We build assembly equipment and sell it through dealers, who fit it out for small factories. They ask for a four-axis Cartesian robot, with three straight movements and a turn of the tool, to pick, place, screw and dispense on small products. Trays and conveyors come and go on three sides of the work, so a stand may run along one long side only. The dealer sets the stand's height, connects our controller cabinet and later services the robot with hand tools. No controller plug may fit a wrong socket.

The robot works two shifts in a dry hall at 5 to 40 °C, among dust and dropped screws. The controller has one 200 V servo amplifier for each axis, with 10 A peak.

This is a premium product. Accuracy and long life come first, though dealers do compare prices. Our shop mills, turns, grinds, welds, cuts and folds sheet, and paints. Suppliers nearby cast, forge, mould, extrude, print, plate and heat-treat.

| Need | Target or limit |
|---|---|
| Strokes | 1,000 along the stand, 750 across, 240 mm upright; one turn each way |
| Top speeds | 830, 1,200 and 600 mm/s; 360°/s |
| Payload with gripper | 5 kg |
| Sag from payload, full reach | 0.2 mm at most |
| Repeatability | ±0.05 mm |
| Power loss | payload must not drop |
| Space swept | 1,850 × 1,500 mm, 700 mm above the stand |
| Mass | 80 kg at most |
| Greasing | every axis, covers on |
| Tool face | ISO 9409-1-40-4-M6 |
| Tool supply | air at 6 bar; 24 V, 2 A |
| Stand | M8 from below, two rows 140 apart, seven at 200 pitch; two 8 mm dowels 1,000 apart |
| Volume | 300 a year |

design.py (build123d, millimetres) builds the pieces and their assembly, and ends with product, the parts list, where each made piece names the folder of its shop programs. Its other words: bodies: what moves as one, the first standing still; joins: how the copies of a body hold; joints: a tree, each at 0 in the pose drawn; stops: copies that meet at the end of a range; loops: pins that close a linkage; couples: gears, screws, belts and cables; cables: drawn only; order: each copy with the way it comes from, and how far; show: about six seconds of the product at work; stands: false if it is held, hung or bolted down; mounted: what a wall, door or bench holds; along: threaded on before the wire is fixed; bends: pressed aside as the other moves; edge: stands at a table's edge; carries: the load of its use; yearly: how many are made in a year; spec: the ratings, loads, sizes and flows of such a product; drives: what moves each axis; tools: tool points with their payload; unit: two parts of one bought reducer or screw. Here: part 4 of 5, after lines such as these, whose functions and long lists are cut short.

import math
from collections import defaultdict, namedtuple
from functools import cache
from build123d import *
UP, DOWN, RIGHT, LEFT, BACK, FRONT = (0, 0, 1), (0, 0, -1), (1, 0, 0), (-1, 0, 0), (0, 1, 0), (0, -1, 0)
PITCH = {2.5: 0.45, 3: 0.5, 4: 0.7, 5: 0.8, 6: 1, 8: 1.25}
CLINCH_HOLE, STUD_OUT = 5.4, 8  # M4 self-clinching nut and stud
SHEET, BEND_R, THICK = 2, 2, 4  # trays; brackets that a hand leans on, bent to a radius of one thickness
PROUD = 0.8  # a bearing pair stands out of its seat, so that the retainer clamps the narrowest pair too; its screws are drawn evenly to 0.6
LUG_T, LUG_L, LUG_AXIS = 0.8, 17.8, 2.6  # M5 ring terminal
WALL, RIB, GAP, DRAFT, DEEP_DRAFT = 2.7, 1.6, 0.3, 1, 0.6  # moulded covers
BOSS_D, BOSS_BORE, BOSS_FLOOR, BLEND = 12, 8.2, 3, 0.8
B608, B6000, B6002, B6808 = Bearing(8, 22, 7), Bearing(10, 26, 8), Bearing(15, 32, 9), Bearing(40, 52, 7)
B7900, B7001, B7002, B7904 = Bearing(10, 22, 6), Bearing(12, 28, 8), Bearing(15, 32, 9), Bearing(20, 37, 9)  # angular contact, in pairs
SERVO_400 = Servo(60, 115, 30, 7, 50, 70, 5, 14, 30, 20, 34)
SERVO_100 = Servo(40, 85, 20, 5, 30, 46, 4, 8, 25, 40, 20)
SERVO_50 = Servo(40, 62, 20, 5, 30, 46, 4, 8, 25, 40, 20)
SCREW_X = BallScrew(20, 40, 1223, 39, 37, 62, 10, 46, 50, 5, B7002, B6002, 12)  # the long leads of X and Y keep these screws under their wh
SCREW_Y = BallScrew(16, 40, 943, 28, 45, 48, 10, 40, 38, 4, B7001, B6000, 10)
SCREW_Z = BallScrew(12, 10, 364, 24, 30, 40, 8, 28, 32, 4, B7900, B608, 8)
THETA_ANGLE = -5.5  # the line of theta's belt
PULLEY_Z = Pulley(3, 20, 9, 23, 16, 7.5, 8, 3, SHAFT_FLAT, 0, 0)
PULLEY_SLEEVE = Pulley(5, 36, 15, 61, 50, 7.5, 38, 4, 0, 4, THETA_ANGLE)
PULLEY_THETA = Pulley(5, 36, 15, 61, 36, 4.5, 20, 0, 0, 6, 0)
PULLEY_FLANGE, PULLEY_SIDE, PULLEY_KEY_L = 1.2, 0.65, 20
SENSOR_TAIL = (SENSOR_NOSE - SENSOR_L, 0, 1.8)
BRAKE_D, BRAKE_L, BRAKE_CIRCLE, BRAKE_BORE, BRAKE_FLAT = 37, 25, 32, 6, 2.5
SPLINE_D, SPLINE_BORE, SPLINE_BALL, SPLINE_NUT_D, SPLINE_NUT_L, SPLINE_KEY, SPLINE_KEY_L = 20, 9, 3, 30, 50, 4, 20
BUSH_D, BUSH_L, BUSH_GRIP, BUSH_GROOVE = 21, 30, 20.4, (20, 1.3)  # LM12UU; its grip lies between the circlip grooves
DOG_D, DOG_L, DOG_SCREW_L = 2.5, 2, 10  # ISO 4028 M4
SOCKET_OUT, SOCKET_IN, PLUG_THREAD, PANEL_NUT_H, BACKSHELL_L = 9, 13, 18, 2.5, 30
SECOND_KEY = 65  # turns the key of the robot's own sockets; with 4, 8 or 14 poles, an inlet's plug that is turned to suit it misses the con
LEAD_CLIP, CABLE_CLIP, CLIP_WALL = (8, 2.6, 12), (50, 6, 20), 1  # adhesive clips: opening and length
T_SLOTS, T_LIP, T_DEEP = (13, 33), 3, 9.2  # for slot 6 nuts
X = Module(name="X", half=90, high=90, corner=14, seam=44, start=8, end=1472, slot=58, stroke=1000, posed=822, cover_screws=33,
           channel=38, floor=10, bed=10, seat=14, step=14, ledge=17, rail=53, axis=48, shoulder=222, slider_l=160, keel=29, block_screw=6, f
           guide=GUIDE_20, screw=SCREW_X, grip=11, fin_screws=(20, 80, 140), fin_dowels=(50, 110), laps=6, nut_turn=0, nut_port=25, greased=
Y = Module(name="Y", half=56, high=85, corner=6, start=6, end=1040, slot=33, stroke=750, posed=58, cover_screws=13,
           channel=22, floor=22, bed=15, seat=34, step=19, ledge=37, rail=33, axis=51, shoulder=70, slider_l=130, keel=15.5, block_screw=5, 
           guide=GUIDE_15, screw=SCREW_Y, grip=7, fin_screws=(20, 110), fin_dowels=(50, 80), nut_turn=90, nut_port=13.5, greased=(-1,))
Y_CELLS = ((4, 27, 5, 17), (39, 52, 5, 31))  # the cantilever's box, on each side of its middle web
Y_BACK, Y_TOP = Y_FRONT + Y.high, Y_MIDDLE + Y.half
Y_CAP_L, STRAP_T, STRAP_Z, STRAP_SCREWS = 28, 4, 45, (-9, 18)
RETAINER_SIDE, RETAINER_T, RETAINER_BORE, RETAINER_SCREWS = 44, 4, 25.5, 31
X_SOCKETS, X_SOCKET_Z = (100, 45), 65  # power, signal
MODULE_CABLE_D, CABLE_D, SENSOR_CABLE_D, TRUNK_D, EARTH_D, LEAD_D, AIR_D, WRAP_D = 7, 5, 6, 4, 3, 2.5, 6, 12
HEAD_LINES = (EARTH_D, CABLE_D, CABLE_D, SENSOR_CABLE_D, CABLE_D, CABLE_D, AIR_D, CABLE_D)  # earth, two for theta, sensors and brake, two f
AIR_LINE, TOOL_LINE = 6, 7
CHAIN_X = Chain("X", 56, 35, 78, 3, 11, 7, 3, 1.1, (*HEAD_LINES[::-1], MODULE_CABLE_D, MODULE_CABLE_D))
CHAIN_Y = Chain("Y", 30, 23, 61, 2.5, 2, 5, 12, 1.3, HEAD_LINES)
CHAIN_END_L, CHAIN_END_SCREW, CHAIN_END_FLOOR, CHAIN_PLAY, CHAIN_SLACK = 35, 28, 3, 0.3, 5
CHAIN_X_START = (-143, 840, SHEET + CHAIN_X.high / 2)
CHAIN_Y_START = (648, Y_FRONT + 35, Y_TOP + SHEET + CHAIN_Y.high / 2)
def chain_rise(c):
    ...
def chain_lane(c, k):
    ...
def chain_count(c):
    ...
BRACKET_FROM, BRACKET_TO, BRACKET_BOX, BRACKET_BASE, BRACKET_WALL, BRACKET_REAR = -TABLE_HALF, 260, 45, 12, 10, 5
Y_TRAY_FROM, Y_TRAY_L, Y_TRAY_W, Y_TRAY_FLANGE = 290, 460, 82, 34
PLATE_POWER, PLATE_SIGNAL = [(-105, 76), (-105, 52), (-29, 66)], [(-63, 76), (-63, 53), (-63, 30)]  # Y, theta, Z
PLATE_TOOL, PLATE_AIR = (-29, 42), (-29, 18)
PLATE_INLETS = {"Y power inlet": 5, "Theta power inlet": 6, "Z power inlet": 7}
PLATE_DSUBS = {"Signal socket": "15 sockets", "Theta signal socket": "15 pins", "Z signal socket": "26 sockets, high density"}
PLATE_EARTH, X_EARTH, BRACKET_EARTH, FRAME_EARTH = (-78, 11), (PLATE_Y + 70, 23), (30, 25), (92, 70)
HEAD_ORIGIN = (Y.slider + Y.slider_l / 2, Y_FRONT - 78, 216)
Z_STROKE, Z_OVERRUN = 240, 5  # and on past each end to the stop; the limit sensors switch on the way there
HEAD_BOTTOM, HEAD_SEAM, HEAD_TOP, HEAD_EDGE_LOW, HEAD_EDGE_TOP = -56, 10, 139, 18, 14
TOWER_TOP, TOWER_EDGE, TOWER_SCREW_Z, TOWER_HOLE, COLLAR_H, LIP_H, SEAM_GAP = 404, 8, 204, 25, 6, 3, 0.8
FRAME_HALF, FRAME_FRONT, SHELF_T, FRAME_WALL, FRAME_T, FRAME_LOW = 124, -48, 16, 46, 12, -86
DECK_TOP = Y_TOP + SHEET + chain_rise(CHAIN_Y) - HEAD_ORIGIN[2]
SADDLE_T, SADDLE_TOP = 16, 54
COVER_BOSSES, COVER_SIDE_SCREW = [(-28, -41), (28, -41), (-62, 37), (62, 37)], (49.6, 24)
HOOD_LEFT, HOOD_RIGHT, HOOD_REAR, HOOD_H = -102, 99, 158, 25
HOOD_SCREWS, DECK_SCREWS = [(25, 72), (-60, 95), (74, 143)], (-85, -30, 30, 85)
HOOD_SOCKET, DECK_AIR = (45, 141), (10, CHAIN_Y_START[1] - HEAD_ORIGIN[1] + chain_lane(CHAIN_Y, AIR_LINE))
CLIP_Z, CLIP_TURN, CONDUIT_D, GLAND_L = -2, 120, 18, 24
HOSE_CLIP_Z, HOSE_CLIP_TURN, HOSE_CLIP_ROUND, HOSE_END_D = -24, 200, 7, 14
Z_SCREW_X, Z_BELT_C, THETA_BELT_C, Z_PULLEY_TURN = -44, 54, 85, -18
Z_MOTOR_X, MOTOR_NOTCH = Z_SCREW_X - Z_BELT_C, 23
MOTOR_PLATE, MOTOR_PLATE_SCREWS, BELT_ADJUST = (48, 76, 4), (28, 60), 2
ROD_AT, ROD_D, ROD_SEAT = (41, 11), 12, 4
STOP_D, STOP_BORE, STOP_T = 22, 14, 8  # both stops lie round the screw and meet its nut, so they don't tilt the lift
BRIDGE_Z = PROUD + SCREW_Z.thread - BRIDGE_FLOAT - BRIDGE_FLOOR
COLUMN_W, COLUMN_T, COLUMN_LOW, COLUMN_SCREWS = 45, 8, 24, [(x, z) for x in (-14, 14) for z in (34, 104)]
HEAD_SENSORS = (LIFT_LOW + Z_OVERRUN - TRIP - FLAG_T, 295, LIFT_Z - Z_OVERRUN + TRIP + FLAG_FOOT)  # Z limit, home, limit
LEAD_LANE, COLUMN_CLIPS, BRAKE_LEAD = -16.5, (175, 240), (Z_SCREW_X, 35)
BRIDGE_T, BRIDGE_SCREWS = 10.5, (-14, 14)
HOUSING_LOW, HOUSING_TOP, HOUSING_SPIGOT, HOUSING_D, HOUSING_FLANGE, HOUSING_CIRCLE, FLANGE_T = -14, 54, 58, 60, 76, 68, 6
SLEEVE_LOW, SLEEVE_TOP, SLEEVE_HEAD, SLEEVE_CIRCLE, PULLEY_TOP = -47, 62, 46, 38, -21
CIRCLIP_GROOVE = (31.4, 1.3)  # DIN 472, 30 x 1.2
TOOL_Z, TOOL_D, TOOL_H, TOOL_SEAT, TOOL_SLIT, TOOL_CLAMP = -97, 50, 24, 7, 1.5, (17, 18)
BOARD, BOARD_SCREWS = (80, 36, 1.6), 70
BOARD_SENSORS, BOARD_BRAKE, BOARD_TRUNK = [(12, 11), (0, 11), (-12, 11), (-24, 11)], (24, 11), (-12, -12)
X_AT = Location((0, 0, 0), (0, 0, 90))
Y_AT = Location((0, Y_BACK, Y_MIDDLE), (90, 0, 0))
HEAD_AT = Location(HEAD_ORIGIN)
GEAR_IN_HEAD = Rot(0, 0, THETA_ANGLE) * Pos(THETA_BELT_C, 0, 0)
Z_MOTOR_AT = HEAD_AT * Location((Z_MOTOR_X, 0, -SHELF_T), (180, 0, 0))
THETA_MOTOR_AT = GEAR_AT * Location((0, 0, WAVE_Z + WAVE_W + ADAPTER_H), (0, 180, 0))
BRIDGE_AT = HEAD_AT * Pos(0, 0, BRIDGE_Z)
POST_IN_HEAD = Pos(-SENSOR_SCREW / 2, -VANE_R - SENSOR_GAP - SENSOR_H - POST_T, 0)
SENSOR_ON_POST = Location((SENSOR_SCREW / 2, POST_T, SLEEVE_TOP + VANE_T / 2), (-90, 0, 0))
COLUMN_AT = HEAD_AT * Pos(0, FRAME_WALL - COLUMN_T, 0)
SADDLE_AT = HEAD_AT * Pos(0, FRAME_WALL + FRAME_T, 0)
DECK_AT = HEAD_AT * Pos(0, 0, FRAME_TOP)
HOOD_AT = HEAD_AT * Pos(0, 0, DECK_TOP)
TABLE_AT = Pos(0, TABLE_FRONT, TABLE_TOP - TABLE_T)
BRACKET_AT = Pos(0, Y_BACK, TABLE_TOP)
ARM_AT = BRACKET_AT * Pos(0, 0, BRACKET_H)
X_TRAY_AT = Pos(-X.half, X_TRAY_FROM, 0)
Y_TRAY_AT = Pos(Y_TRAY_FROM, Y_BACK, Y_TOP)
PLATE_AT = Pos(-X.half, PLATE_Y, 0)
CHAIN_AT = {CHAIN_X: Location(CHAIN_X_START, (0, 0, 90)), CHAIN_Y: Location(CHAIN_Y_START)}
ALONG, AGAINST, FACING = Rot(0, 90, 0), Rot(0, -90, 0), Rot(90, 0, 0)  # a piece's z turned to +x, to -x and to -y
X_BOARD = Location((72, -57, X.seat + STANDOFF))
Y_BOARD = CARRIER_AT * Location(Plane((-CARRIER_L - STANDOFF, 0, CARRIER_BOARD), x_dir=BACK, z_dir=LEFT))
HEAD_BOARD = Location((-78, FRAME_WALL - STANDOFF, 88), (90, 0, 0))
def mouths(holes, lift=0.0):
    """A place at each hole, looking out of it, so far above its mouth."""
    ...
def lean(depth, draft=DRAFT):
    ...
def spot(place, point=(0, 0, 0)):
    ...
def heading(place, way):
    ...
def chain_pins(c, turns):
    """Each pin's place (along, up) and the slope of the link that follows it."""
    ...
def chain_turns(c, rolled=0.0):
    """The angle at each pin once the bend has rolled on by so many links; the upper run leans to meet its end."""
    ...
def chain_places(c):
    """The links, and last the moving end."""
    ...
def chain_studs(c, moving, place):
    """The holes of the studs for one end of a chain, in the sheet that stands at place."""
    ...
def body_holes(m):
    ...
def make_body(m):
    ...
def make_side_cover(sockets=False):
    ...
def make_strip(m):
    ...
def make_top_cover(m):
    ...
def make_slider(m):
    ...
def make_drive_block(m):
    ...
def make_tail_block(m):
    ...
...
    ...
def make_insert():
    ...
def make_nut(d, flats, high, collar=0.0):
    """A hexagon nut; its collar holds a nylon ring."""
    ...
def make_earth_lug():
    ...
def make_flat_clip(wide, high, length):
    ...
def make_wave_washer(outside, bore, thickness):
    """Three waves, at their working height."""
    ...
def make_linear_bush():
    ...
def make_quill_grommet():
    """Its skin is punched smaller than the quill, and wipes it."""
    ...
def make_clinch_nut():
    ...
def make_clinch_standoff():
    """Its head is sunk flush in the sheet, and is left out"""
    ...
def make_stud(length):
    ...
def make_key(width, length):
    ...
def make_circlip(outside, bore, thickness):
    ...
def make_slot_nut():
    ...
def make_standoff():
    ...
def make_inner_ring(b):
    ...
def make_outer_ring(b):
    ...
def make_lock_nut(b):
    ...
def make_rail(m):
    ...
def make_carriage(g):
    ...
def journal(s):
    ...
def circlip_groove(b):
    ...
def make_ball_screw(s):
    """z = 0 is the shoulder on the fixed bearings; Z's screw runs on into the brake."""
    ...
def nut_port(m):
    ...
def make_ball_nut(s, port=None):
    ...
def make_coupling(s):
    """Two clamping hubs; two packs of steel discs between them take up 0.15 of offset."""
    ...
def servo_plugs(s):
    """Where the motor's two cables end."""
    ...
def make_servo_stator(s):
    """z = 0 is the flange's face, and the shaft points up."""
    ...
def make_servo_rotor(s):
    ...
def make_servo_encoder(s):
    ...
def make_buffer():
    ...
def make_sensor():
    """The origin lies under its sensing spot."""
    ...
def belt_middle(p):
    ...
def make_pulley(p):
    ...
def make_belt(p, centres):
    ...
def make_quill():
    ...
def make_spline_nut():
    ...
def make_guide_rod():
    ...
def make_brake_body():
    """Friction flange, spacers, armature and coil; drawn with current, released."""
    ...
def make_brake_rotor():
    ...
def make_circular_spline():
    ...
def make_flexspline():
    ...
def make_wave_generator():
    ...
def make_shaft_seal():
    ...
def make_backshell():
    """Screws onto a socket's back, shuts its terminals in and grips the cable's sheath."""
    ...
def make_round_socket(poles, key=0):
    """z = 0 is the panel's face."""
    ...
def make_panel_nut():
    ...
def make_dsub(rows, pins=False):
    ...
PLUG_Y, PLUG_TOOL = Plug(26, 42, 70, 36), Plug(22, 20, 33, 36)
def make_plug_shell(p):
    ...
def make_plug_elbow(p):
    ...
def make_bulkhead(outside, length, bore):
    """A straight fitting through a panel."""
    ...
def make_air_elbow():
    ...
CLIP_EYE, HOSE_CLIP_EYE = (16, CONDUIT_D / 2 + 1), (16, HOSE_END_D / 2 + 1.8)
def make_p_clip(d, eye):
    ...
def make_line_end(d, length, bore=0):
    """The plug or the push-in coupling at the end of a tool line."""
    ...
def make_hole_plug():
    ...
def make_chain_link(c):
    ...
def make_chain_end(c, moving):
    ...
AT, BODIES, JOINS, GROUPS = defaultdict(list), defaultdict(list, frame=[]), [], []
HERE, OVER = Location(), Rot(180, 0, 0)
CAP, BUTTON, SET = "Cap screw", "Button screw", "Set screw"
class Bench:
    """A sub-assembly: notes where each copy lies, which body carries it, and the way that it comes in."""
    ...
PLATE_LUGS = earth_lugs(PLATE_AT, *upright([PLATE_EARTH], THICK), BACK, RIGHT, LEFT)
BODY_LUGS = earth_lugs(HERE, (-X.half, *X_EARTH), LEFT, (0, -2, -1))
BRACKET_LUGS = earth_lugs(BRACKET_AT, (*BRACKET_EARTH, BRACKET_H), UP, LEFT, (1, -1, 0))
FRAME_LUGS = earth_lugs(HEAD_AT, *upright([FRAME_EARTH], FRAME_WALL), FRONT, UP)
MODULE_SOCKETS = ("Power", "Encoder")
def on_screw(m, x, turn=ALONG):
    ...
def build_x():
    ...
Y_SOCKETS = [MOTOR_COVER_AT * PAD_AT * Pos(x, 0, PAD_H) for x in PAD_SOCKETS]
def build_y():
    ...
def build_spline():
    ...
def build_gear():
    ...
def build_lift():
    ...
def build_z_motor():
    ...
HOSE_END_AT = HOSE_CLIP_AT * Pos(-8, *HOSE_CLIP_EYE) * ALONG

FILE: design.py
def build_head():
    bench = Bench("head mechanism", HEAD_AT, "head")
    column, bridge, deck = [HEAD_AT.inverse() * at for at in (COLUMN_AT, BRIDGE_AT, DECK_AT)]
    bench.put("Head frame")
    bench.board(HEAD_BOARD)
    bench.earth(FRAME_LUGS, 10)
    bench.mount(build_spline(), UP)
    bench.screws(CAP, 12, HERE, FRAME_HOLES["housing"], FLANGE_T)
    bench.mount(build_gear(), UP)
    bench.screws(BUTTON, 12, HERE, FRAME_HOLES["gear"], FLANGE_T)
    bench.put("Guide rod", Pos(*ROD_AT, -ROD_SEAT), UP)
    bench.screws(CAP, 20, HERE, FRAME_HOLES["rod"], 0, d=5)
    spindle, hubs, washer = Pos(Z_SCREW_X, 0, PROUD), PROUD - journal(SCREW_Z), PULLEY_TOP - pulley_length(PULLEY_THETA)
    bench.belt_drive("Theta belt", Location((0, 0, washer + belt_middle(PULLEY_THETA)), THETA_ANGLE), ("Gear pulley", PULLEY_THETA, GEAR_IN_HEAD * Pos(0, 0, washer), "gear output"),
                     ("Sleeve pulley", PULLEY_SLEEVE, SLEEVE_KEY_TURN * Pos(0, 0, PULLEY_TOP - pulley_length(PULLEY_SLEEVE)), "sleeve"))
    bench.put("End washer", GEAR_IN_HEAD * Pos(0, 0, washer) * OVER, DOWN, body="gear output")
    bench.screws(BUTTON, 16, GEAR_IN_HEAD, SHAFT_HOLES["end"], PROUD + THICK, "gear output")
    for k in (2, 1):
        bench.bearing(7900, spindle * Pos(0, 0, -k * B7900.width), UP, "Z screw", "head", 400)
    bench.put("Z retainer", spindle, UP, 400)
    bench.screws(CAP, 12, HERE, FRAME_HOLES["retainer"], RETAINER_T + PROUD, travel=400)
    tube = bench.put("Stop tube", spindle * Pos(0, 0, RETAINER_T), UP, 400, join=("Z retainer-1", "glue"))
    bench.put("Stop ring", spindle * Pos(0, 0, RETAINER_T + STOP_TUBE_L), UP, 400, join=(tube, "glue"))
    bench.mount(build_lift(), UP, 480)
    bench.put("Lock nut M10", spindle * Pos(0, 0, -2 * B7900.width) * OVER, DOWN, body="Z screw")
    bench.mount(build_z_motor(), LEFT)
    bench.screws(CAP, 12, HERE, FRAME_HOLES["motor plate"], MOTOR_PLATE[2])
    bench.belt_drive("Z belt", Pos(Z_MOTOR_X, 0, hubs - belt_middle(PULLEY_Z)), *[("Z pulley", PULLEY_Z, Location((x, 0, hubs), Z_PULLEY_TURN) * OVER, body) for x, body in ((Z_SCREW_X, "Z screw"), (Z_MOTOR_X, "Z rotor"))])
    homing = Bench("post with sensor", HEAD_AT * POST_IN_HEAD, "head")
    homing.put("Sensor post")
    homing.sensors([SENSOR_ON_POST], HERE, POST_HOLES["sensor"])
    bench.mount(homing, FRONT)
    bench.screws(CAP, 25, POST_IN_HEAD, POST_HOLES["frame"], SHELF_T)
    sensing = Bench("column with sensors", COLUMN_AT, "head")
    sensing.put("Column")
    sensing.sensors([Pos(0, 0, z) * FACING for z in HEAD_SENSORS], HERE, COLUMN_HOLES["sensor"])
    sensing.put("Lead clip", [Location(Plane((LEAD_LANE, 0, z), x_dir=UP, z_dir=FRONT)) for z in COLUMN_CLIPS], FRONT, join=("Column-1", "glue"))
    bench.mount(sensing, UP, 400)
    bench.screws(CAP, 16, HERE, FRAME_HOLES["column"], -FRAME_HOLES["column"].sink, d=5)  # drawn tight last, with the bridge on and the lift at the top
    sheet = bench.studded("Chain deck", deck, DECK_HOLES["chain"], "head")
    sheet.put("Clinch nut", mouths(DECK_HOLES["hood"]), DOWN, join=("Chain deck-1", "press"))
    sheet.through_panel("Air elbow", mouths(DECK_HOLES["air"]), THICK)
    bench.mount(sheet, BACK)
    bench.screws(BUTTON, 12, HERE, FRAME_HOLES["deck"], THICK, travel=300)
    top = Bench("bridge with stop", BRIDGE_AT, "head")
    top.put("Bridge")
    top.put("Stop ring", Pos(Z_SCREW_X, 0, -STOP_T), DOWN, join=("Bridge-1", "glue"))
    bench.mount(top, UP)
    bench.bearing(608, spindle * Pos(0, 0, SCREW_Z.thread), UP, "Z screw", "head", pressed_on="Z ball screw-1")
    bench.screws(CAP, 20, column, COLUMN_HOLES["bridge"], BRIDGE_T)
    bench.put(f"{CAP} M5x16", bridge * Pos(*ROD_AT, BRIDGE_T), UP)
    brake = bridge * Pos(Z_SCREW_X, 0, BRIDGE_T)
    bench.step(bench.copies("Brake body", brake) + bench.copies("Brake rotor", brake, "Z screw"), UP)
    bench.screws(CAP, 30, bridge, BRIDGE_HOLES["brake"], BRAKE_L)
    lower = Bench("lower cover with clips", HEAD_AT, "head")
    lower.put("Lower cover")
    lower.put("Quill grommet", Pos(0, 0, HEAD_BOTTOM), DOWN, join=("Lower cover-1", "snap"))
    for name, at in (("Conduit clip", CLIP_AT), ("Hose clip", HOSE_CLIP_AT)):
        lower.put(name, at, heading(at, UP))
        lower.put(f"{BUTTON} M4x10", at * Pos(0, 0, 2), heading(at, UP))
        lower.put("Stop nut M4", at * Pos(0, 0, -WALL) * OVER, heading(at, DOWN), 20)
    lower.put("Air coupling", HOSE_END_AT, heading(HOSE_END_AT, UP), 20, join=("Hose clip-1", "clamp"))
    bench.mount(lower, DOWN, 130)
    bench.screws(CAP, 10, HERE, FRAME_HOLES["lower cover"], BOSS_FLOOR)
    return bench


TOOL_PLUG_AT = Pos(*HOOD_SOCKET, HOOD_H)


def cover_head():
    bench, tower, tool = Bench("head covers", HEAD_AT, "head"), Pos(0, 0, HEAD_TOP), Pos(0, 0, TOOL_Z)
    upper, hood = Bench("upper cover with insert", HEAD_AT, "head"), Bench("hood with fittings", HOOD_AT, "head")
    upper.put("Upper cover")
    upper.put("Insert", mouths(UPPER_COVER_HOLES["insert"], -lean(TOWER_SCREW + WALL, DEEP_DRAFT)), FRONT, join=("Upper cover-1", "press"))  # knurled and melted in
    for holes in (FRAME_HOLES["cover left"], FRAME_HOLES["cover right"]):
        bench.put("Standoff", mouths(holes), holes.way)
    bench.mount(upper, UP, 420)
    for side in ("left", "right"):
        bench.screws(BUTTON, 6, HERE, UPPER_COVER_HOLES[side], -lean(COVER_SIDE_SCREW[1] - HEAD_SEAM), d=3)
    bench.put("Standoff", Location((0, FRAME_WALL, TOWER_SCREW_Z), (-90, 0, 0)), BACK)
    bench.put("Tower", tower, UP, 300)
    for side in ("front", "rear"):
        bench.screws(BUTTON, 6, tower, TOWER_HOLES[side], -lean(TOWER_SCREW, DEEP_DRAFT), d=3)
    for place in (Pos(0, 0, TOWER_TOP), *[tower * at for at in GREASING_AT]):
        bench.put("Hole plug", place, heading(place, UP), join=("Tower-1", "snap"))
    hood.put("Hood")
    hood.through_panel("Tool socket", [TOOL_PLUG_AT], WALL)
    hood.through_panel("Conduit gland", [GLAND_AT], WALL, 15)
    bench.mount(hood, UP, 320)
    bench.put(f"{CAP} M4x10", [Pos(*at, DECK_TOP + BOSS_FLOOR) for at in HOOD_SCREWS], UP, 320)
    bench.put("Tool flange", tool, DOWN, 80, "quill", ("Quill-1", "clamp"))
    bench.put("Dog screw", tool * Pos(0, DOG_L - SPLINE_D / 2 - DOG_SCREW_L, TOOL_CLAMP[1]) * FACING, FRONT, body="quill")
    bench.screws(CAP, 20, tool, TOOL_HOLES["clamp"], -TOOL_HOLES["clamp"].sink, "quill", d=5)
    return bench


def link_bodies(c):
    return [f"{c.name} chain link {k + 1}" for k in range(chain_count(c))]


def lay_chain(bench, c, fixed, tray, moving, arm):
    bench.put(f"{c.name} chain fixed end", CHAIN_AT[c], UP, body=fixed)
    bench.put("Stop nut M4", [tray * p for p in mouths(chain_studs(c, False, tray), CHAIN_END_FLOOR)], UP, body=fixed)
    for place, body in zip(chain_places(c), link_bodies(c)):
        bench.step(bench.copies(f"{c.name} chain link", place, body), in_place="opened")  # its cheeks spring over the pins
    bench.step(bench.copies(f"{c.name} chain end link", chain_places(c)[-1], moving), in_place="opened")
    bench.put("Stop nut M4", [arm * p for p in mouths(chain_studs(c, True, arm), CHAIN_END_FLOOR)], UP, body=moving)


Y_PLUGS = [Y_AT * at * Rot(0, 0, -55) for at in Y_SOCKETS]


def build_robot():
    bench, table = Bench("robot", HERE, "frame"), "X table"
    bench.steps += build_x().steps
    bench.mount(bench.studded("X chain tray", X_TRAY_AT, X_TRAY_HOLES["chain"], "frame"), LEFT)
    bench.put("Connector plate", PLATE_AT, LEFT)
    slots = []
    for at, holes in ((X_TRAY_AT, X_TRAY_HOLES["slot"]), (PLATE_AT, PLATE_HOLES["slot"])):
        bench.screws(CAP, holes.depth + 8, at, holes, 0, d=5)
        slots += [spot(at, p) for p in holes.at]
    for _, y, z in sorted(slots, key=lambda p: -p[1]):  # the slot nuts slide in before anything shuts the body's end
        bench.put("Slot nut", Location(Plane((T_LIP - X.half, y, z), x_dir=BACK, z_dir=LEFT)), BACK, X.length)
        bench.steps.insert(1, bench.steps.pop())
    face = [PLATE_AT * Pos(x, 0, z) * FACING for x, z in (*PLATE_POWER, PLATE_TOOL, PLATE_AIR, *PLATE_SIGNAL)]
    for name, place in zip([*PLATE_INLETS, "Tool inlet", "Air inlet"], face):
        bench.through_panel(name, [place], THICK, 60)
    bench.put("Backshell", [p * Pos(0, 0, -THICK - PANEL_NUT_H) * OVER for p in face[:4]], BACK, 40)
    for name, place in zip(PLATE_DSUBS, face[5:]):
        bench.put(name, place, FRONT)
    bench.put("Standoff", [PLATE_AT * p for p in mouths(PLATE_HOLES["D-sub"], 1)], FRONT)  # they also take the plugs' locking screws
    bench.earth(BODY_LUGS, 10)
    bench.earth(PLATE_LUGS, 20)
    for k in (0, 1):  # the controller's earth lead goes between the two nuts
        bench.put("Nut M5", [PLATE_AT * p for p in mouths(PLATE_HOLES["earth"], 4.7 * k)], FRONT)
    plate = bench.put("X table", TABLE_AT, UP, body=table)
    bench.screws(CAP, 25, TABLE_AT, TABLE_HOLES["slider"], -TABLE_HOLES["slider"].sink, table, d=6)
    bench.dowels(plate, TABLE_AT, TABLE_HOLES["bracket dowel"], table)
    bench.put("Y bracket", BRACKET_AT, UP, body=table)
    bench.screws(CAP, 30, TABLE_AT, TABLE_HOLES["bracket"], BRACKET_BASE, table)
    bench.mount(build_y(), FRONT)
    bench.screws(CAP, 20, Y_AT * Pos(Y.start, 0, 0), body_holes(Y)["bracket"], BRACKET_WALL, table)
    bench.mount(bench.studded("Chain arm", ARM_AT, ARM_HOLES["chain"], table), UP)
    bench.screws(CAP, 12, BRACKET_AT, BRACKET_HOLES["arm"], THICK, table)
    bench.earth(BRACKET_LUGS, 10, table)
    bench.mount(bench.studded("Y chain tray", Y_TRAY_AT, Y_TRAY_HOLES["chain"], table), UP)
    bench.screws(CAP, 12, Y_TRAY_AT, Y_TRAY_HOLES["module"], 0, table, d=6)
    bench.put("Cable clip", [Pos(Y_TRAY_FROM + x, CHAIN_Y_START[1], Y_TOP + SHEET) for x in (15, 250)], UP, body=table, join=("Y chain tray-1", "glue"))
    saddle = bench.put("Saddle", SADDLE_AT, FRONT, body="head")
    bench.screws(CAP, 16, SADDLE_AT, SADDLE_HOLES["slider"], -SADDLE_HOLES["slider"].sink, "head", d=6)
    bench.dowels(saddle, SADDLE_AT, SADDLE_HOLES["frame dowel"], "head")
    bench.mount(build_head(), FRONT)
    bench.screws(CAP, 25, SADDLE_AT, SADDLE_HOLES["frame low"], FRAME_T, "head")
    bench.screws(CAP, 25, HEAD_AT, FRAME_HOLES["saddle top"], SADDLE_T, "head")
    lay_chain(bench, CHAIN_X, "frame", X_TRAY_AT, table, ARM_AT)
    lay_chain(bench, CHAIN_Y, table, Y_TRAY_AT, "head", DECK_AT)
    bench.steps += cover_head().steps
    for kind, place, body in (*zip(MODULE_SOCKETS, Y_PLUGS, (table, table)), ("Tool", HOOD_AT * TOOL_PLUG_AT, "head")):
        bench.step(bench.copies(f"{kind} plug shell", place, body) + bench.copies(f"{kind} plug elbow", place, body), UP)
    bench.put("Gripper plug", HEAD_AT * Location(Plane(CONDUIT[-1], z_dir=Vector(CONDUIT[-1]) - CONDUIT[-2])), FRONT, body="head")  # it dangles on the conduit
    return GROUPS + bench.steps


# ================================================================ cables and hoses
BEND = 3.6  # bend radius in diameters
SERVICE_LOOP = 32  # across
ARM_LINE, TRAY_LINE, DECK_LINE = chain_rise(CHAIN_X) + CHAIN_X_START[2], Y_TOP + SHEET + CLIP_WALL + CABLE_CLIP[1] / 2, DECK_TOP + CHAIN_Y.high / 2
LEAD_LINE = CLIP_WALL + LEAD_CLIP[1] / 2
CONDUIT = [(HOOD_LEFT - GLAND_L, HOOD_SOCKET[1], DECK_LINE), (-195, HOOD_SOCKET[1], DECK_LINE - 22), (-136, -92, 44), spot(CLIP_AT, (38, *CLIP_EYE)), spot(CLIP_AT, (-38, *CLIP_EYE)),
           (-38, -112, -85), (-45, -112, -130)]
AIR_HOSE = [(*DECK_AIR, DECK_TOP - SOCKET_IN), (*DECK_AIR, 60), (148, 64, 60), (146, -66, 16), spot(HOSE_END_AT, (0, 0, -40)), spot(HOSE_END_AT)]


def cable(d, way, finish="black rubber"):
    """way: (body, corner), or (body, point, direction) where the direction is given; corners are rounded."""
    points, through = [Vector(w[1]) for w in way], []
    corner = [len(w) == 2 and 0 < k < len(way) - 1 for k, w in enumerate(way)]
    for k, (body, _, *given) in enumerate(way):
        p, before, after = points[k], points[k] - points[max(k - 1, 0)], points[min(k + 1, len(way) - 1)] - points[k]
        if corner[k]:
            reach = min(BEND * d * math.tan(math.radians(before.get_angle(after)) / 2), before.length / (1 + corner[k - 1]) - 0.3, after.length / (1 + corner[k + 1]) - 0.3)
            through += [(body, p - before.normalized() * reach, before), (body, p + after.normalized() * reach, after)]
        else:
            through.append((body, p, Vector(given[0]) if given else before + after))
    return {"d": d, "finish": finish, "through": [[body, [round(v, 2) for v in p], [round(v, 4) for v in along.normalized()]] for body, p, along in through]}


def run(body, place, *points):
    return [(body, spot(place, p)) for p in points]


def in_chain(c, k, fixed, moving):
    places, lane = chain_places(c), chain_lane(c, k)
    stations = [(fixed, CHAIN_AT[c], -CHAIN_END_L), *[(body, place, c.pitch / 2) for body, place in zip(link_bodies(c), places)], (moving, places[-1], c.high / 2 if c is CHAIN_X else 0)]
    return [(body, spot(place, (x, lane, 0)), heading(place, RIGHT)) for body, place, x in stations]


def from_plate(socket, k):
    start = [("frame", spot(PLATE_AT, (socket[0], y, socket[1])), BACK) for y in (SOCKET_IN, THICK + PANEL_NUT_H + BACKSHELL_L)]
    return [*start, *in_chain(CHAIN_X, -1 - k, "frame", "X table")]


def to_head(socket, k):
    """Through X's chain, over the bracket, along Y's tray and through Y's chain."""
    lane, x = chain_lane(CHAIN_Y, k), CHAIN_X_START[0] - chain_lane(CHAIN_X, -3 - k)
    y, low = CHAIN_Y_START[1] + lane, TRAY_LINE
    over = run("X table", HERE, (x, Y_BACK + 95, ARM_LINE), (-95 + 0.7 * lane, Y_BACK + 25 + 0.7 * lane, 305), (28 + 0.3 * lane, y, low), (CHAIN_Y_START[0] - 90, y, low))
    return [*from_plate(socket, k + 2), *over, *in_chain(CHAIN_Y, k, "X table", "head")]


def on_board(place, at, high=0):
    return spot(place, (*at, BOARD[2] + high))


def trunk_cables():
    lines = []
    for k, (socket, plug) in enumerate(((PLATE_SIGNAL[0], Y_PLUGS[1]), (PLATE_POWER[0], Y_PLUGS[0]))):
        lines.append(cable(MODULE_CABLE_D, [*from_plate(socket, k), ("X table", spot(plug, (PLUG_Y.reach, 0, PLUG_Y.rise)), heading(plug, LEFT))]))
    plugs = [spot(HEAD_AT.inverse() * at, p) for at, s, order in ((THETA_MOTOR_AT, SERVO_50, 1), (Z_MOTOR_AT, SERVO_100, -1)) for p in servo_plugs(s)[::order]]
    encoder, sensors = [(PLATE_SIGNAL[2][0] + s * CABLE_D, PLATE_SIGNAL[2][1]) for s in (1, -1)]
    ends = [[(x, y, DECK_LINE), (x, y, z)] for x, y, z in plugs]
    x, y, z = on_board(HEAD_BOARD, BOARD_TRUNK, 46)
    ends.insert(2, [(x + 10, y, DECK_LINE), (x, y, z), on_board(HEAD_BOARD, BOARD_TRUNK)])
    for k, (socket, turn_at, end) in enumerate(zip((PLATE_POWER[1], PLATE_SIGNAL[1], sensors, encoder, PLATE_POWER[2]), (72, 63, -71, -78, -84), ends), 1):
        lane = CHAIN_Y_START[1] - HEAD_ORIGIN[1] + chain_lane(CHAIN_Y, k)
        lines.append(cable(HEAD_LINES[k], to_head(socket, k) + run("head", HEAD_AT, (turn_at, lane, DECK_LINE), *end)))
    lines.append(cable(AIR_D, to_head(PLATE_AIR, AIR_LINE) + run("head", HEAD_AT, (DECK_AIR[0] + 17, DECK_AIR[1], DECK_LINE)), "black plastic"))
    over_cheek = ("head", spot(HOOD_AT, (HOOD_RIGHT + 5, CHAIN_Y_START[1] - HEAD_ORIGIN[1] + chain_lane(CHAIN_Y, TOOL_LINE), HOOD_H + 10)), UP)
    lines.append(cable(CABLE_D, [*to_head(PLATE_TOOL, TOOL_LINE), over_cheek, ("head", spot(HOOD_AT * TOOL_PLUG_AT, (PLUG_TOOL.reach, 0, PLUG_TOOL.rise)), LEFT)]))
    lines.append(cable(CABLE_D, run("head", HOOD_AT, (*HOOD_SOCKET, HOOD_H - SOCKET_IN - CABLE_D / 2), spot(GLAND_AT, (0, 0, -SOCKET_IN)))))
    return lines + [cable(CONDUIT_D, run("head", HEAD_AT, *CONDUIT), "black plastic"), cable(WRAP_D, run("head", HEAD_AT, *AIR_HOSE), "black plastic")]  # conduit and spiral wrap, each with its line inside


def earth_wires():
    """1.5 mm2 from the connector plate's stud to X's body, and through the chains to the bracket and the head."""
    def leaving(body, lug, straight=14):
        return run(body, lug, (LUG_L, 0, LUG_AXIS), (LUG_L + straight, 0, LUG_AXIS))

    x, y = CHAIN_X_START[0] - chain_lane(CHAIN_X, -3), CHAIN_Y_START[1] + chain_lane(CHAIN_Y, 0)
    ways = [[*leaving("frame", PLATE_LUGS[0]), *run("frame", PLATE_AT, (-42, 32, 8)), *leaving("frame", BODY_LUGS[0])[::-1]],
            [*leaving("frame", PLATE_LUGS[1]), ("frame", spot(PLATE_LUGS[1], (LUG_L + 14, 0, 18)), BACK), *in_chain(CHAIN_X, -3, "frame", "X table"),
             *run("X table", HERE, (x, Y_BACK + 50, ARM_LINE), (-45, Y_BACK + BRACKET_EARTH[1], ARM_LINE)), *leaving("X table", BRACKET_LUGS[0])[::-1]],
            [*leaving("X table", BRACKET_LUGS[1], 110), *run("X table", HERE, (190, y, TRAY_LINE), (CHAIN_Y_START[0] - 90, y, TRAY_LINE)), *in_chain(CHAIN_Y, 0, "X table", "head"),
             *run("head", HEAD_AT, (82, y - HEAD_ORIGIN[1], DECK_LINE)), *leaving("head", FRAME_LUGS[0], DECK_LINE - FRAME_EARTH[1] - LUG_L)[::-1]]]
    return [cable(EARTH_D, way, "#6f8f2a plastic") for way in ways]


def motor_plugs(m):
    """Power, then encoder."""
    return [spot(on_screw(m, m.motor), p) for p in servo_plugs(SERVO_400)[::-1]]


def x_cables():
    sockets = [(x, X.half - SOCKET_IN, X_SOCKET_Z) for x in X_SOCKETS]
    lines = [cable(CABLE_D, run("frame", X_AT, plug, (socket[0], *plug[1:]), socket)) for plug, socket in zip(motor_plugs(X), sockets)]
    x, y, z = sockets[1]
    lines.append(cable(TRUNK_D, run("frame", X_AT, on_board(X_BOARD, BOARD_TRUNK), on_board(X_BOARD, BOARD_TRUNK, 24), (x, -40, 80), (x, 35, 80), (x, 55, z + 3), (x - 3, y, z + 3)), "grey plastic"))
    for sensor, plug, lane in zip(X.sensors, BOARD_SENSORS, (0, -11, LEAD_LANE)):
        (tail, _, low), z, (x, _, high) = spot(Pos(sensor, 0, X.bed), SENSOR_TAIL), X.floor + LEAD_LINE, on_board(X_BOARD, plug, 20)
        aside = [(tail - 14, 0, z), (tail - 32, lane, z)] if lane else []
        way = [(tail, 0, low), *aside, (X.motor - 12, lane, z), (x + 16, -34, z), (x + 16, -34, high), on_board(X_BOARD, plug, 20), on_board(X_BOARD, plug)]
        lines.append(cable(LEAD_D, run("frame", X_AT, *way), "grey plastic"))
    return lines

def y_cables():
    """The three lines to the sockets lie in loops, so that the motor cover draws off far enough to unplug them."""
    lines, sockets, cell = [], [spot(p, (0, 0, -SOCKET_IN)) for p in Y_SOCKETS], sum(Y_CELLS[0][2:]) / 2
    for (x, y, z), socket, loop in zip(motor_plugs(Y), sockets, (STRAP_Z - SERVICE_LOOP, STRAP_Z + SERVICE_LOOP)):
        back = socket[0] - SERVICE_LOOP
        lines.append(cable(CABLE_D, run("X table", Y_AT, (x, y, z), (x - 12, y, z), (x - 36, y, loop), (back, y, loop), (back, y, STRAP_Z), (socket[0], y, STRAP_Z), socket)))
    (x, y, z), out = sockets[1], on_board(Y_BOARD, BOARD_TRUNK, 14)
    way = [on_board(Y_BOARD, BOARD_TRUNK), out, (out[0], y - 13, z + 38), (x + 62, y - 13, z + 38), (x + 62, y - 13, z + 10), (x, y - 14, z + 5), (x, y, z + 5)]
    lines.append(cable(TRUNK_D, run("X table", Y_AT, *way), "grey plastic"))
    for sensor, plug, lane in zip(Y.sensors, BOARD_SENSORS, (8, -8, -16)):
        (tail, _, low), side, (x, y, z) = spot(Pos(sensor, 0, Y.bed), SENSOR_TAIL), math.copysign(8, lane), on_board(Y_BOARD, plug, 16)
        way = [(tail, 0, low), (tail - 6, 0, low), (tail - 20, side, low), (tail - 36, side, cell), (tail - 56, lane, cell), (Y.motor, lane, cell), (x + 45, y, cell), (x, y, cell), (x, y, z)]
        lines.append(cable(LEAD_D, run("X table", Y_AT, *way, on_board(Y_BOARD, plug)), "grey plastic"))
    return lines


def head_cables():
    def plugged(plug):
        return on_board(HEAD_BOARD, plug, 10), on_board(HEAD_BOARD, plug)

    def clipped(x, k):
        """Swings in to the column's clips, and out again."""
        lane, y = LEAD_LANE + k * (LEAD_D + 0.1), FRAME_WALL - COLUMN_T - LEAD_LINE
        return [(x, y, COLUMN_CLIPS[1] + 38), (lane, y, COLUMN_CLIPS[1] + 14), (lane, y, COLUMN_CLIPS[0] - 14), (x, y, COLUMN_CLIPS[0] - 34)]

    (tail, y, low), (x, _, z) = spot(POST_IN_HEAD * SENSOR_ON_POST, SENSOR_TAIL), on_board(HEAD_BOARD, BOARD_SENSORS[1])
    lines = [cable(LEAD_D, run("head", HEAD_AT, (tail, y, low), (tail - 20, y, low), (x, y, z), on_board(HEAD_BOARD, BOARD_SENSORS[1])), "grey plastic")]
    for k, (z, plug) in enumerate(zip(HEAD_SENSORS, BOARD_SENSORS[:1] + BOARD_SENSORS[2:]), 1):
        tail, back, (x, front, _) = SENSOR_TAIL[0], FRAME_WALL - COLUMN_T - SENSOR_TAIL[2], plugged(plug)[0]
        if z < HEAD_TOP:
            way = [(-27, back, z), (-38, back - 3, z - 4), (x, front, z - 4)]
        else:
            way = [(-22 - 4 * k, back, z), *clipped(-22 - 4 * k, 3 - k), (-22 - 4 * k, back, 109 + 4 * k), (x, front, 109 + 4 * k)]
        lines.append(cable(LEAD_D, run("head", HEAD_AT, (tail, back, z), *way, *plugged(plug)), "grey plastic"))
    coil, (x, front, _) = BRIDGE_Z + BRIDGE_T + BRAKE_L - 7, plugged(BOARD_BRAKE)[0]
    lines.append(cable(LEAD_D, run("head", HEAD_AT, (Z_SCREW_X, BRAKE_D / 2, coil), (*BRAKE_LEAD, coil), *clipped(Z_SCREW_X, -1), (x, front, 125), *plugged(BOARD_BRAKE)), "red plastic"))
    return lines


# ================================================================ how it moves
def hinge(name, on, moves, at, axis=UP, **more):
    return {"name": name, "type": "hinge", "on": on, "moves": moves, "at": list(at), "axis": list(axis), **more}


def slide(name, on, moves, at, axis, stroke):
    return {"name": name, "type": "slide", "on": on, "moves": moves, "at": list(at), "axis": list(axis), "range": stroke}


def chain_joints(c, fixed):
    bodies, axis = [fixed, *link_bodies(c)], heading(CHAIN_AT[c], FRONT)
    return [hinge(f"{c.name} chain pin {k + 1}", bodies[k], bodies[k + 1], spot(place), axis, range=[-round(turn, 2), round(180 / c.bend + CHAIN_SLACK - turn, 2)], limp=True)
            for k, (place, turn) in enumerate(zip(chain_places(c)[:-1], chain_turns(c)))]


def chain_loop(c, moving):
    return {"between": [link_bodies(c)[-1], moving], "at": list(spot(chain_places(c)[-1])), "axis": heading(CHAIN_AT[c], FRONT)}


def rolled_to(c, links):
    """The axis and its chain's pins once the bend has rolled on by so many links."""
    turns, drawn = chain_turns(c, links), chain_turns(c)
    pins = {f"{c.name} chain pin {k + 1}": round(turns[k] - drawn[k], 3) for k in range(chain_count(c))}
    return {c.name: round(chain_pins(c, turns)[-1][0] - chain_pins(c, drawn)[-1][0], 3), **pins}


def pick_and_place(stations=36):
    way = [{"move": {**rolled_to(CHAIN_X, -6 * k / stations), **rolled_to(CHAIN_Y, 9 * k / stations)}, "seconds": 0.05, "steady": True} for k in range(stations + 1)]
    dip, lift = {"move": {"Z": -125}, "seconds": 0.5}, {"move": {"Z": -2 * Z_OVERRUN}, "seconds": 0.5}
    return [*way[1:], dip, {"move": {"theta": 270}, "seconds": 0.9}, lift, *way[-2::-1], dip, {"move": {"theta": 0}, "seconds": 0.9}, lift]


ORDER = build_robot()

if __name__ == "__main__":
    assembly = Compound(children=[
        *[at * make_body(X) for at in AT["X body"]],  # X body
        *[at * make_side_cover() for at in AT["X side cover"]],  # X side cover
        *[at * make_side_cover(True) for at in AT["X socket cover"]],  # X socket cover
        *[at * make_top_cover(X) for at in AT["X top cover"]],  # X top cover
        *[at * make_strip(X) for at in AT["X sealing strip"]],  # X sealing strip
        *[at * make_slider(X) for at in AT["X slider"]],  # X slider
        *[at * make_drive_block(X) for at in AT["X drive block"]],  # X drive block
        *[at * make_tail_block(X) for at in AT["X tail block"]],  # X tail block
        *[at * make_end_plate() for at in AT["X end plate"]],  # X end plate
        *[at * make_motor_shield() for at in AT["Motor shield"]],  # Motor shield
        *[at * make_x_cap() for at in AT["X end cap"]],  # X end cap
        *[at * make_table() for at in AT["X table"]],  # X table
        *[at * make_bracket() for at in AT["Y bracket"]],  # Y bracket
        *[at * make_body(Y) for at in AT["Y body"]],  # Y body
        *[at * make_top_cover(Y) for at in AT["Y top cover"]],  # Y top cover
        *[at * make_strip(Y) for at in AT["Y sealing strip"]],  # Y sealing strip
        *[at * make_slider(Y) for at in AT["Y slider"]],  # Y slider
        *[at * make_drive_block(Y) for at in AT["Y drive block"]],  # Y drive block
        *[at * make_tail_block(Y) for at in AT["Y tail block"]],  # Y tail block
        *[at * make_y_cap() for at in AT["Y end cap"]],  # Y end cap
        *[at * make_motor_cover() for at in AT["Motor cover"]],  # Motor cover
        *[at * make_socket_pad() for at in AT["Socket pad"]],  # Socket pad
        *[at * make_board_carrier() for at in AT["Board carrier"]],  # Board carrier
        *[at * make_cover_strap() for at in AT["Cover strap"]],  # Cover strap
        *[at * make_saddle() for at in AT["Saddle"]],  # Saddle
        *[at * make_retainer() for at in AT["Bearing retainer"]],  # Bearing retainer
        *[at * make_flag() for at in AT["Sensor flag"]],  # Sensor flag
        *[at * make_sensor_board() for at in AT["Sensor board"]],  # Sensor board
        *[at * make_x_tray() for at in AT["X chain tray"]],  # X chain tray
        *[at * make_connector_plate() for at in AT["Connector plate"]],  # Connector plate
        *[at * make_chain_arm() for at in AT["Chain arm"]],  # Chain arm
        *[at * make_y_tray() for at in AT["Y chain tray"]],  # Y chain tray
        *[at * make_chain_deck() for at in AT["Chain deck"]],  # Chain deck
        *[at * make_head_frame() for at in AT["Head frame"]],  # Head frame
        *[at * make_column() for at in AT["Column"]],  # Column
        *[at * make_sensor_post() for at in AT["Sensor post"]],  # Sensor post
        *[at * make_bridge() for at in AT["Bridge"]],  # Bridge
        *[at * make_lift_plate() for at in AT["Lift plate"]],  # Lift plate
        *[at * make_stop_tube() for at in AT["Stop tube"]],  # Stop tube
        *[at * make_ring(*STOP_RING) for at in AT["Stop ring"]],  # Stop ring
        *[at * make_ring(*NUT_SPACER) for at in AT["Nut spacer"]],  # Nut spacer
        *[at * make_z_retainer() for at in AT["Z retainer"]],  # Z retainer
        *[at * make_motor_plate() for at in AT["Motor plate"]],  # Motor plate
        *[at * make_spline_housing() for at in AT["Spline housing"]],  # Spline housing
        *[at * make_sleeve() for at in AT["Spline sleeve"]],  # Spline sleeve
        *[at * make_home_vane() for at in AT["Home vane"]],  # Home vane
        *[at * make_gear_housing() for at in AT["Gear housing"]],  # Gear housing
        *[at * make_output_shaft() for at in AT["Output shaft"]],  # Output shaft
        *[at * make_ring(*BEARING_SPACER) for at in AT["Bearing spacer"]],  # Bearing spacer
        *[at * make_ring(*SEAL_COLLAR) for at in AT["Seal collar"]],  # Seal collar
        *[at * make_ring(*END_WASHER) for at in AT["End washer"]],  # End washer
        *[at * make_ring(*PILOT_RING) for at in AT["Pilot ring"]],  # Pilot ring
        *[at * make_clamp_ring() for at in AT["Clamp ring"]],  # Clamp ring
        *[at * make_motor_adapter() for at in AT["Motor adapter"]],  # Motor adapter
        *[at * make_tool_flange() for at in AT["Tool flange"]],  # Tool flange
        *[at * make_upper_cover() for at in AT["Upper cover"]],  # Upper cover
        *[at * make_lower_cover() for at in AT["Lower cover"]],  # Lower cover
        *[at * make_tower() for at in AT["Tower"]],  # Tower
        *[at * make_hood() for at in AT["Hood"]],  # Hood
        *[at * make_rail(X) for at in AT["X rail"]],  # X rail
        *[at * make_carriage(X.guide) for at in AT["X carriage"]],  # X carriage
        *[at * make_coupling(SCREW_X) for at in AT["X coupling"]],  # X coupling
        *[at * make_chain_link(CHAIN_X) for at in AT["X chain link"]],  # X chain link
        *[at * make_chain_end(CHAIN_X, False) for at in AT["X chain fixed end"]],  # X chain fixed end
        *[at * make_chain_end(CHAIN_X, True) for at in AT["X chain end link"]],  # X chain end link
        *[at * make_rail(Y) for at in AT["Y rail"]],  # Y rail
        *[at * make_carriage(Y.guide) for at in AT["Y carriage"]],  # Y carriage
        *[at * make_coupling(SCREW_Y) for at in AT["Y coupling"]],  # Y coupling
        *[at * make_chain_link(CHAIN_Y) for at in AT["Y chain link"]],  # Y chain link
        *[at * make_chain_end(CHAIN_Y, False) for at in AT["Y chain fixed end"]],  # Y chain fixed end
        *[at * make_chain_end(CHAIN_Y, True) for at in AT["Y chain end link"]],  # Y chain end link
        *[at * make_ball_screw(SCREW_X) for at in AT["X ball screw"]],  # X ball screw
        *[at * make_ball_nut(SCREW_X, nut_port(X)) for at in AT["X ball nut"]],  # X ball nut
        *[at * make_ball_screw(SCREW_Y) for at in AT["Y ball screw"]],  # Y ball screw
        *[at * make_ball_nut(SCREW_Y, nut_port(Y)) for at in AT["Y ball nut"]],  # Y ball nut
        *[at * make_ball_screw(SCREW_Z) for at in AT["Z ball screw"]],  # Z ball screw
        *[at * make_ball_nut(SCREW_Z) for at in AT["Z ball nut"]],  # Z ball nut
        *[at * make_servo_stator(SERVO_400) for at in AT["Module motor stator"]],  # Module motor stator
        *[at * make_servo_rotor(SERVO_400) for at in AT["Module motor rotor"]],  # Module motor rotor
        *[at * make_servo_encoder(SERVO_400) for at in AT["Module motor encoder"]],  # Module motor encoder
        *[at * make_servo_stator(SERVO_100) for at in AT["Z motor stator"]],  # Z motor stator
        *[at * make_servo_rotor(SERVO_100) for at in AT["Z motor rotor"]],  # Z motor rotor
        *[at * make_servo_encoder(SERVO_100) for at in AT["Z motor encoder"]],  # Z motor encoder
        *[at * make_servo_stator(SERVO_50) for at in AT["Theta motor stator"]],  # Theta motor stator
        *[at * make_servo_rotor(SERVO_50) for at in AT["Theta motor rotor"]],  # Theta motor rotor
        *[at * make_servo_encoder(SERVO_50) for at in AT["Theta motor encoder"]],  # Theta motor encoder
        *[at * make_inner_ring(B608) for at in AT["Bearing 608 inner"]],  # Bearing 608 inner
        *[at * make_outer_ring(B608) for at in AT["Bearing 608 outer"]],  # Bearing 608 outer
        *[at * make_inner_ring(B6000) for at in AT["Bearing 6000 inner"]],  # Bearing 6000 inner
        *[at * make_outer_ring(B6000) for at in AT["Bearing 6000 outer"]],  # Bearing 6000 outer
        *[at * make_inner_ring(B7904) for at in AT["Bearing 7904 inner"]],  # Bearing 7904 inner
        *[at * make_outer_ring(B7904) for at in AT["Bearing 7904 outer"]],  # Bearing 7904 outer
        *[at * make_inner_ring(B6002) for at in AT["Bearing 6002 inner"]],  # Bearing 6002 inner
        *[at * make_outer_ring(B6002) for at in AT["Bearing 6002 outer"]],  # Bearing 6002 outer
        *[at * make_inner_ring(B6808) for at in AT["Bearing 6808 inner"]],  # Bearing 6808 inner
        *[at * make_outer_ring(B6808) for at in AT["Bearing 6808 outer"]],  # Bearing 6808 outer
        *[at * make_inner_ring(B7900) for at in AT["Bearing 7900 inner"]],  # Bearing 7900 inner
        *[at * make_outer_ring(B7900) for at in AT["Bearing 7900 outer"]],  # Bearing 7900 outer
        *[at * make_inner_ring(B7001) for at in AT["Bearing 7001 inner"]],  # Bearing 7001 inner
        *[at * make_outer_ring(B7001) for at in AT["Bearing 7001 outer"]],  # Bearing 7001 outer
        *[at * make_inner_ring(B7002) for at in AT["Bearing 7002 inner"]],  # Bearing 7002 inner
        *[at * make_outer_ring(B7002) for at in AT["Bearing 7002 outer"]],  # Bearing 7002 outer
        *[at * make_lock_nut(B7900) for at in AT["Lock nut M10"]],  # Lock nut M10
        *[at * make_lock_nut(B7001) for at in AT["Lock nut M12"]],  # Lock nut M12
        *[at * make_lock_nut(B7002) for at in AT["Lock nut M15"]],  # Lock nut M15
        *[at * make_pulley(PULLEY_Z) for at in AT["Z pulley"]],  # Z pulley
        *[at * make_pulley(PULLEY_THETA) for at in AT["Gear pulley"]],  # Gear pulley
        *[at * make_pulley(PULLEY_SLEEVE) for at in AT["Sleeve pulley"]],  # Sleeve pulley
        *[at * make_belt(PULLEY_Z, Z_BELT_C) for at in AT["Z belt"]],  # Z belt
        *[at * make_belt(PULLEY_THETA, THETA_BELT_C) for at in AT["Theta belt"]],  # Theta belt
        *[at * make_circular_spline() for at in AT["Circular spline"]],  # Circular spline
        *[at * make_flexspline() for at in AT["Flexspline"]],  # Flexspline
        *[at * make_wave_generator() for at in AT["Wave generator"]],  # Wave generator
        *[at * make_brake_body() for at in AT["Brake body"]],  # Brake body
        *[at * make_brake_rotor() for at in AT["Brake rotor"]],  # Brake rotor
        *[at * make_quill() for at in AT["Quill"]],  # Quill
        *[at * make_spline_nut() for at in AT["Spline nut"]],  # Spline nut
        *[at * make_guide_rod() for at in AT["Guide rod"]],  # Guide rod
        *[at * make_linear_bush() for at in AT["Linear bush"]],  # Linear bush
        *[at * make_circlip(13.2, circlip_groove(B6000), 1) for at in AT["Circlip 10"]],  # Circlip 10
        *[at * make_circlip(18.7, circlip_groove(B6002), 1) for at in AT["Circlip 15"]],  # Circlip 15
        *[at * make_circlip(CIRCLIP_GROOVE[0], 25.4, 1.2) for at in AT["Circlip 30"]],  # Circlip 30
        *[at * make_circlip(25.4, BUSH_GROOVE[0], 1.2) for at in AT["Circlip 21"]],  # Circlip 21
        *[at * make_circlip(43.6, SLEEVE_GROOVE[0], 1.75) for at in AT["Circlip 40"]],  # Circlip 40
        *[at * make_wave_washer(29.6, 24.7, 0.4) for at in AT["Wave washer 30"]],  # Wave washer 30
        *[at * make_wave_washer(51.6, 46, 0.6) for at in AT["Wave washer 52"]],  # Wave washer 52
        *[at * make_shaft_seal() for at in AT["Shaft seal"]],  # Shaft seal
        *[at * make_key(PULLEY_THETA.key, PULLEY_KEY_L) for at in AT["Key 6x20"]],  # Key 6x20
        *[at * make_key(SPLINE_KEY, SPLINE_KEY_L) for at in AT["Key 4x20"]],  # Key 4x20
        *[at * make_buffer() for at in AT["Buffer"]],  # Buffer
        *[at * make_quill_grommet() for at in AT["Quill grommet"]],  # Quill grommet
        *[at * make_hole_plug() for at in AT["Hole plug"]],  # Hole plug
        *[at * make_sensor() for at in AT["Proximity sensor"]],  # Proximity sensor
        *[at * make_round_socket(4) for at in AT["Power inlet"]],  # Power inlet
        *[at * make_round_socket(PLATE_INLETS["Y power inlet"]) for at in AT["Y power inlet"]],  # Y power inlet
        *[at * make_round_socket(PLATE_INLETS["Theta power inlet"]) for at in AT["Theta power inlet"]],  # Theta power inlet
        *[at * make_round_socket(PLATE_INLETS["Z power inlet"]) for at in AT["Z power inlet"]],  # Z power inlet
        *[at * make_backshell() for at in AT["Backshell"]],  # Backshell
        *[at * make_round_socket(14) for at in AT["Encoder inlet"]],  # Encoder inlet
        *[at * make_round_socket(8) for at in AT["Tool inlet"]],  # Tool inlet
        *[at * make_round_socket(4, SECOND_KEY) for at in AT["Power socket"]],  # Power socket
        *[at * make_round_socket(14, SECOND_KEY) for at in AT["Encoder socket"]],  # Encoder socket
        *[at * make_round_socket(8, SECOND_KEY) for at in AT["Tool socket"]],  # Tool socket
        *[at * make_dsub((8, 7)) for at in AT["Signal socket"]],  # Signal socket
        *[at * make_dsub((8, 7), True) for at in AT["Theta signal socket"]],  # Theta signal socket
        *[at * make_dsub((9, 9, 8)) for at in AT["Z signal socket"]],  # Z signal socket
        *[at * make_plug_shell(PLUG_Y) for at in AT["Power plug shell"]],  # Power plug shell
        *[at * make_plug_elbow(PLUG_Y) for at in AT["Power plug elbow"]],  # Power plug elbow
        *[at * make_plug_shell(PLUG_Y) for at in AT["Encoder plug shell"]],  # Encoder plug shell
        *[at * make_plug_elbow(PLUG_Y) for at in AT["Encoder plug elbow"]],  # Encoder plug elbow
        *[at * make_plug_shell(PLUG_TOOL) for at in AT["Tool plug shell"]],  # Tool plug shell
        *[at * make_plug_elbow(PLUG_TOOL) for at in AT["Tool plug elbow"]],  # Tool plug elbow
        *[at * make_panel_nut() for at in AT["Panel nut"]],  # Panel nut
        *[at * make_bulkhead(13, 14, AIR_D) for at in AT["Air inlet"]],  # Air inlet
        *[at * make_air_elbow() for at in AT["Air elbow"]],  # Air elbow
        *[at * make_line_end(HOSE_END_D + 3, 28, AIR_D) for at in AT["Air coupling"]],  # Air coupling
        *[at * make_bulkhead(22, GLAND_L, 11) for at in AT["Conduit gland"]],  # Conduit gland
        *[at * make_p_clip(CONDUIT_D, CLIP_EYE) for at in AT["Conduit clip"]],  # Conduit clip
        *[at * make_p_clip(HOSE_END_D, HOSE_CLIP_EYE) for at in AT["Hose clip"]],  # Hose clip
        *[at * make_flat_clip(*LEAD_CLIP) for at in AT["Lead clip"]],  # Lead clip
        *[at * make_flat_clip(*CABLE_CLIP) for at in AT["Cable clip"]],  # Cable clip
        *[at * make_earth_lug() for at in AT["Earth lug"]],  # Earth lug
        *[at * make_line_end(23, 40) for at in AT["Gripper plug"]],  # Gripper plug
        *[at * make_dowel() for at in AT["Dowel pin"]],  # Dowel pin
        *[at * make_insert() for at in AT["Insert"]],  # Insert
        *[at * make_nut(4, 7, 3.2, 1.8) for at in AT["Stop nut M4"]],  # Stop nut M4
        *[at * make_nut(5, 8, 4.7) for at in AT["Nut M5"]],  # Nut M5
        *[at * make_clinch_nut() for at in AT["Clinch nut"]],  # Clinch nut
        *[at * make_stud(SHEET + STUD_OUT) for at in AT["Clinch stud M4x10"]],  # Clinch stud M4x10
        *[at * make_stud(THICK + STUD_OUT) for at in AT["Clinch stud M4x12"]],  # Clinch stud M4x12
        *[at * make_slot_nut() for at in AT["Slot nut"]],  # Slot nut
        *[at * make_standoff() for at in AT["Standoff"]],  # Standoff
        *[at * make_clinch_standoff() for at in AT["Clinch standoff"]],  # Clinch standoff
        *[at * make_grease_nipple() for at in AT["Grease nipple"]],  # Grease nipple
        *[at * make_grease_plug() for at in AT["Grease plug"]],  # Grease plug
        *[at * make_button_screw(3, 6) for at in AT["Button screw M3x6"]],  # Button screw M3x6
        *[at * make_button_screw(3, 8) for at in AT["Button screw M3x8"]],  # Button screw M3x8
        *[at * make_button_screw(4, 10) for at in AT["Button screw M4x10"]],  # Button screw M4x10
        *[at * make_button_screw(4, 12) for at in AT["Button screw M4x12"]],  # Button screw M4x12
        *[at * make_button_screw(4, 16) for at in AT["Button screw M4x16"]],  # Button screw M4x16
        *[at * make_button_screw(6, 16) for at in AT["Button screw M6x16"]],  # Button screw M6x16
        *[at * make_cap_screw(2.5, 30) for at in AT["Cap screw M2.5x30"]],  # Cap screw M2.5x30
        *[at * make_cap_screw(3, 10) for at in AT["Cap screw M3x10"]],  # Cap screw M3x10
        *[at * make_cap_screw(3, 25) for at in AT["Cap screw M3x25"]],  # Cap screw M3x25
        *[at * make_cap_screw(4, 10) for at in AT["Cap screw M4x10"]],  # Cap screw M4x10
        *[at * make_cap_screw(4, 12) for at in AT["Cap screw M4x12"]],  # Cap screw M4x12
        *[at * make_cap_screw(4, 16) for at in AT["Cap screw M4x16"]],  # Cap screw M4x16
        *[at * make_cap_screw(4, 20) for at in AT["Cap screw M4x20"]],  # Cap screw M4x20
        *[at * make_cap_screw(4, 25) for at in AT["Cap screw M4x25"]],  # Cap screw M4x25
        *[at * make_cap_screw(5, 10) for at in AT["Cap screw M5x10"]],  # Cap screw M5x10
        *[at * make_cap_screw(5, 12) for at in AT["Cap screw M5x12"]],  # Cap screw M5x12
        *[at * make_cap_screw(5, 16) for at in AT["Cap screw M5x16"]],  # Cap screw M5x16
        *[at * make_cap_screw(5, 20) for at in AT["Cap screw M5x20"]],  # Cap screw M5x20
        *[at * make_cap_screw(5, 40) for at in AT["Cap screw M5x40"]],  # Cap screw M5x40
        *[at * make_cap_screw(6, 12) for at in AT["Cap screw M6x12"]],  # Cap screw M6x12
        *[at * make_cap_screw(6, 16) for at in AT["Cap screw M6x16"]],  # Cap screw M6x16
        *[at * make_cap_screw(6, 20) for at in AT["Cap screw M6x20"]],  # Cap screw M6x20
        *[at * make_cap_screw(6, 25) for at in AT["Cap screw M6x25"]],  # Cap screw M6x25
        *[at * make_cap_screw(6, 40) for at in AT["Cap screw M6x40"]],  # Cap screw M6x40
        *[at * make_cap_screw(8, 30) for at in AT["Cap screw M8x30"]],  # Cap screw M8x30
        *[at * make_set_screw(3, 4) for at in AT["Set screw M3x4"]],  # Set screw M3x4
        *[at * make_set_screw(4, 6) for at in AT["Set screw M4x6"]],  # Set screw M4x6
        *[at * make_dog_screw(4, DOG_SCREW_L) for at in AT["Dog screw"]],  # Dog screw
    ])


# ================================================================ the list of pieces
EXTRUDED, PLATE, STEEL_SHEET, TURNED_STEEL = "aluminium 6063-T6", "aluminium 6061-T6", "steel DC01", "steel C45"
ANODISED, BEIGE, GREY = "#e8e6de anodised aluminium", "#c2b490 plastic", "#a8a396 paint"
MADE = {
    (EXTRUDED, ANODISED): ["X body", "X side cover", "X socket cover", "X top cover", "X slider", "Y body", "Y top cover", "Y slider", "Y bracket", "Head frame"],
    (PLATE, ANODISED): ["X table", "Saddle", "Tool flange"],
    (PLATE, "aluminium"): ["X drive block", "X tail block", "X end plate", "Y drive block", "Y tail block", "Column", "Bridge", "Lift plate", "Spline housing", "Gear housing", "Motor adapter", "Stop tube", "Nut spacer", "Sensor post", "Pilot ring"],
    (TURNED_STEEL, "blackened steel"): ["Spline sleeve", "Output shaft", "Bearing spacer", "Seal collar"],
    (STEEL_SHEET, GREY): ["X chain tray", "Y chain tray"],
    ("mild steel S235", GREY): ["Connector plate", "Chain arm"],
    ("aluminium 5052-H32", GREY): ["Chain deck"],
    (STEEL_SHEET, "dark grey paint"): ["Motor shield"],
    (STEEL_SHEET, "zinc steel"): ["Sensor flag", "Clamp ring", "Board carrier"],
    ("mild steel S235", "zinc steel"): ["Bearing retainer", "Z retainer", "Motor plate", "Cover strap", "Home vane", "End washer"],
    ("ABS V0", BEIGE): ["X end cap", "Y end cap", "Motor cover", "Socket pad", "Upper cover", "Lower cover", "Tower", "Hood"],
    ("TPU", "#b9b9b4 plastic"): ["X sealing strip"],
    ("TPU", "black plastic"): ["Y sealing strip"],
    ("rubber NBR", "black rubber"): ["Stop ring"],
    ("FR4", "green"): ["Sensor board"],
}
SCREWS = [(CAP, "ISO4762", "blackened steel"), (BUTTON, "ISO7380", "zinc steel"), (SET, "ISO4026", "blackened steel")]


def thread(male, d, start, end, pitch=None, place=HERE):
    return {"male": male, "d": d, "pitch": pitch or PITCH[d], "from": list(spot(place, (0, 0, start))), "to": list(spot(place, (0, 0, end)))}


def bought(name, material, finish, grams, *threads, **more):
    return {"bought": name, "material": material, "finish": finish, "grams": grams, **({"threads": list(threads)} if threads else {}), **more}
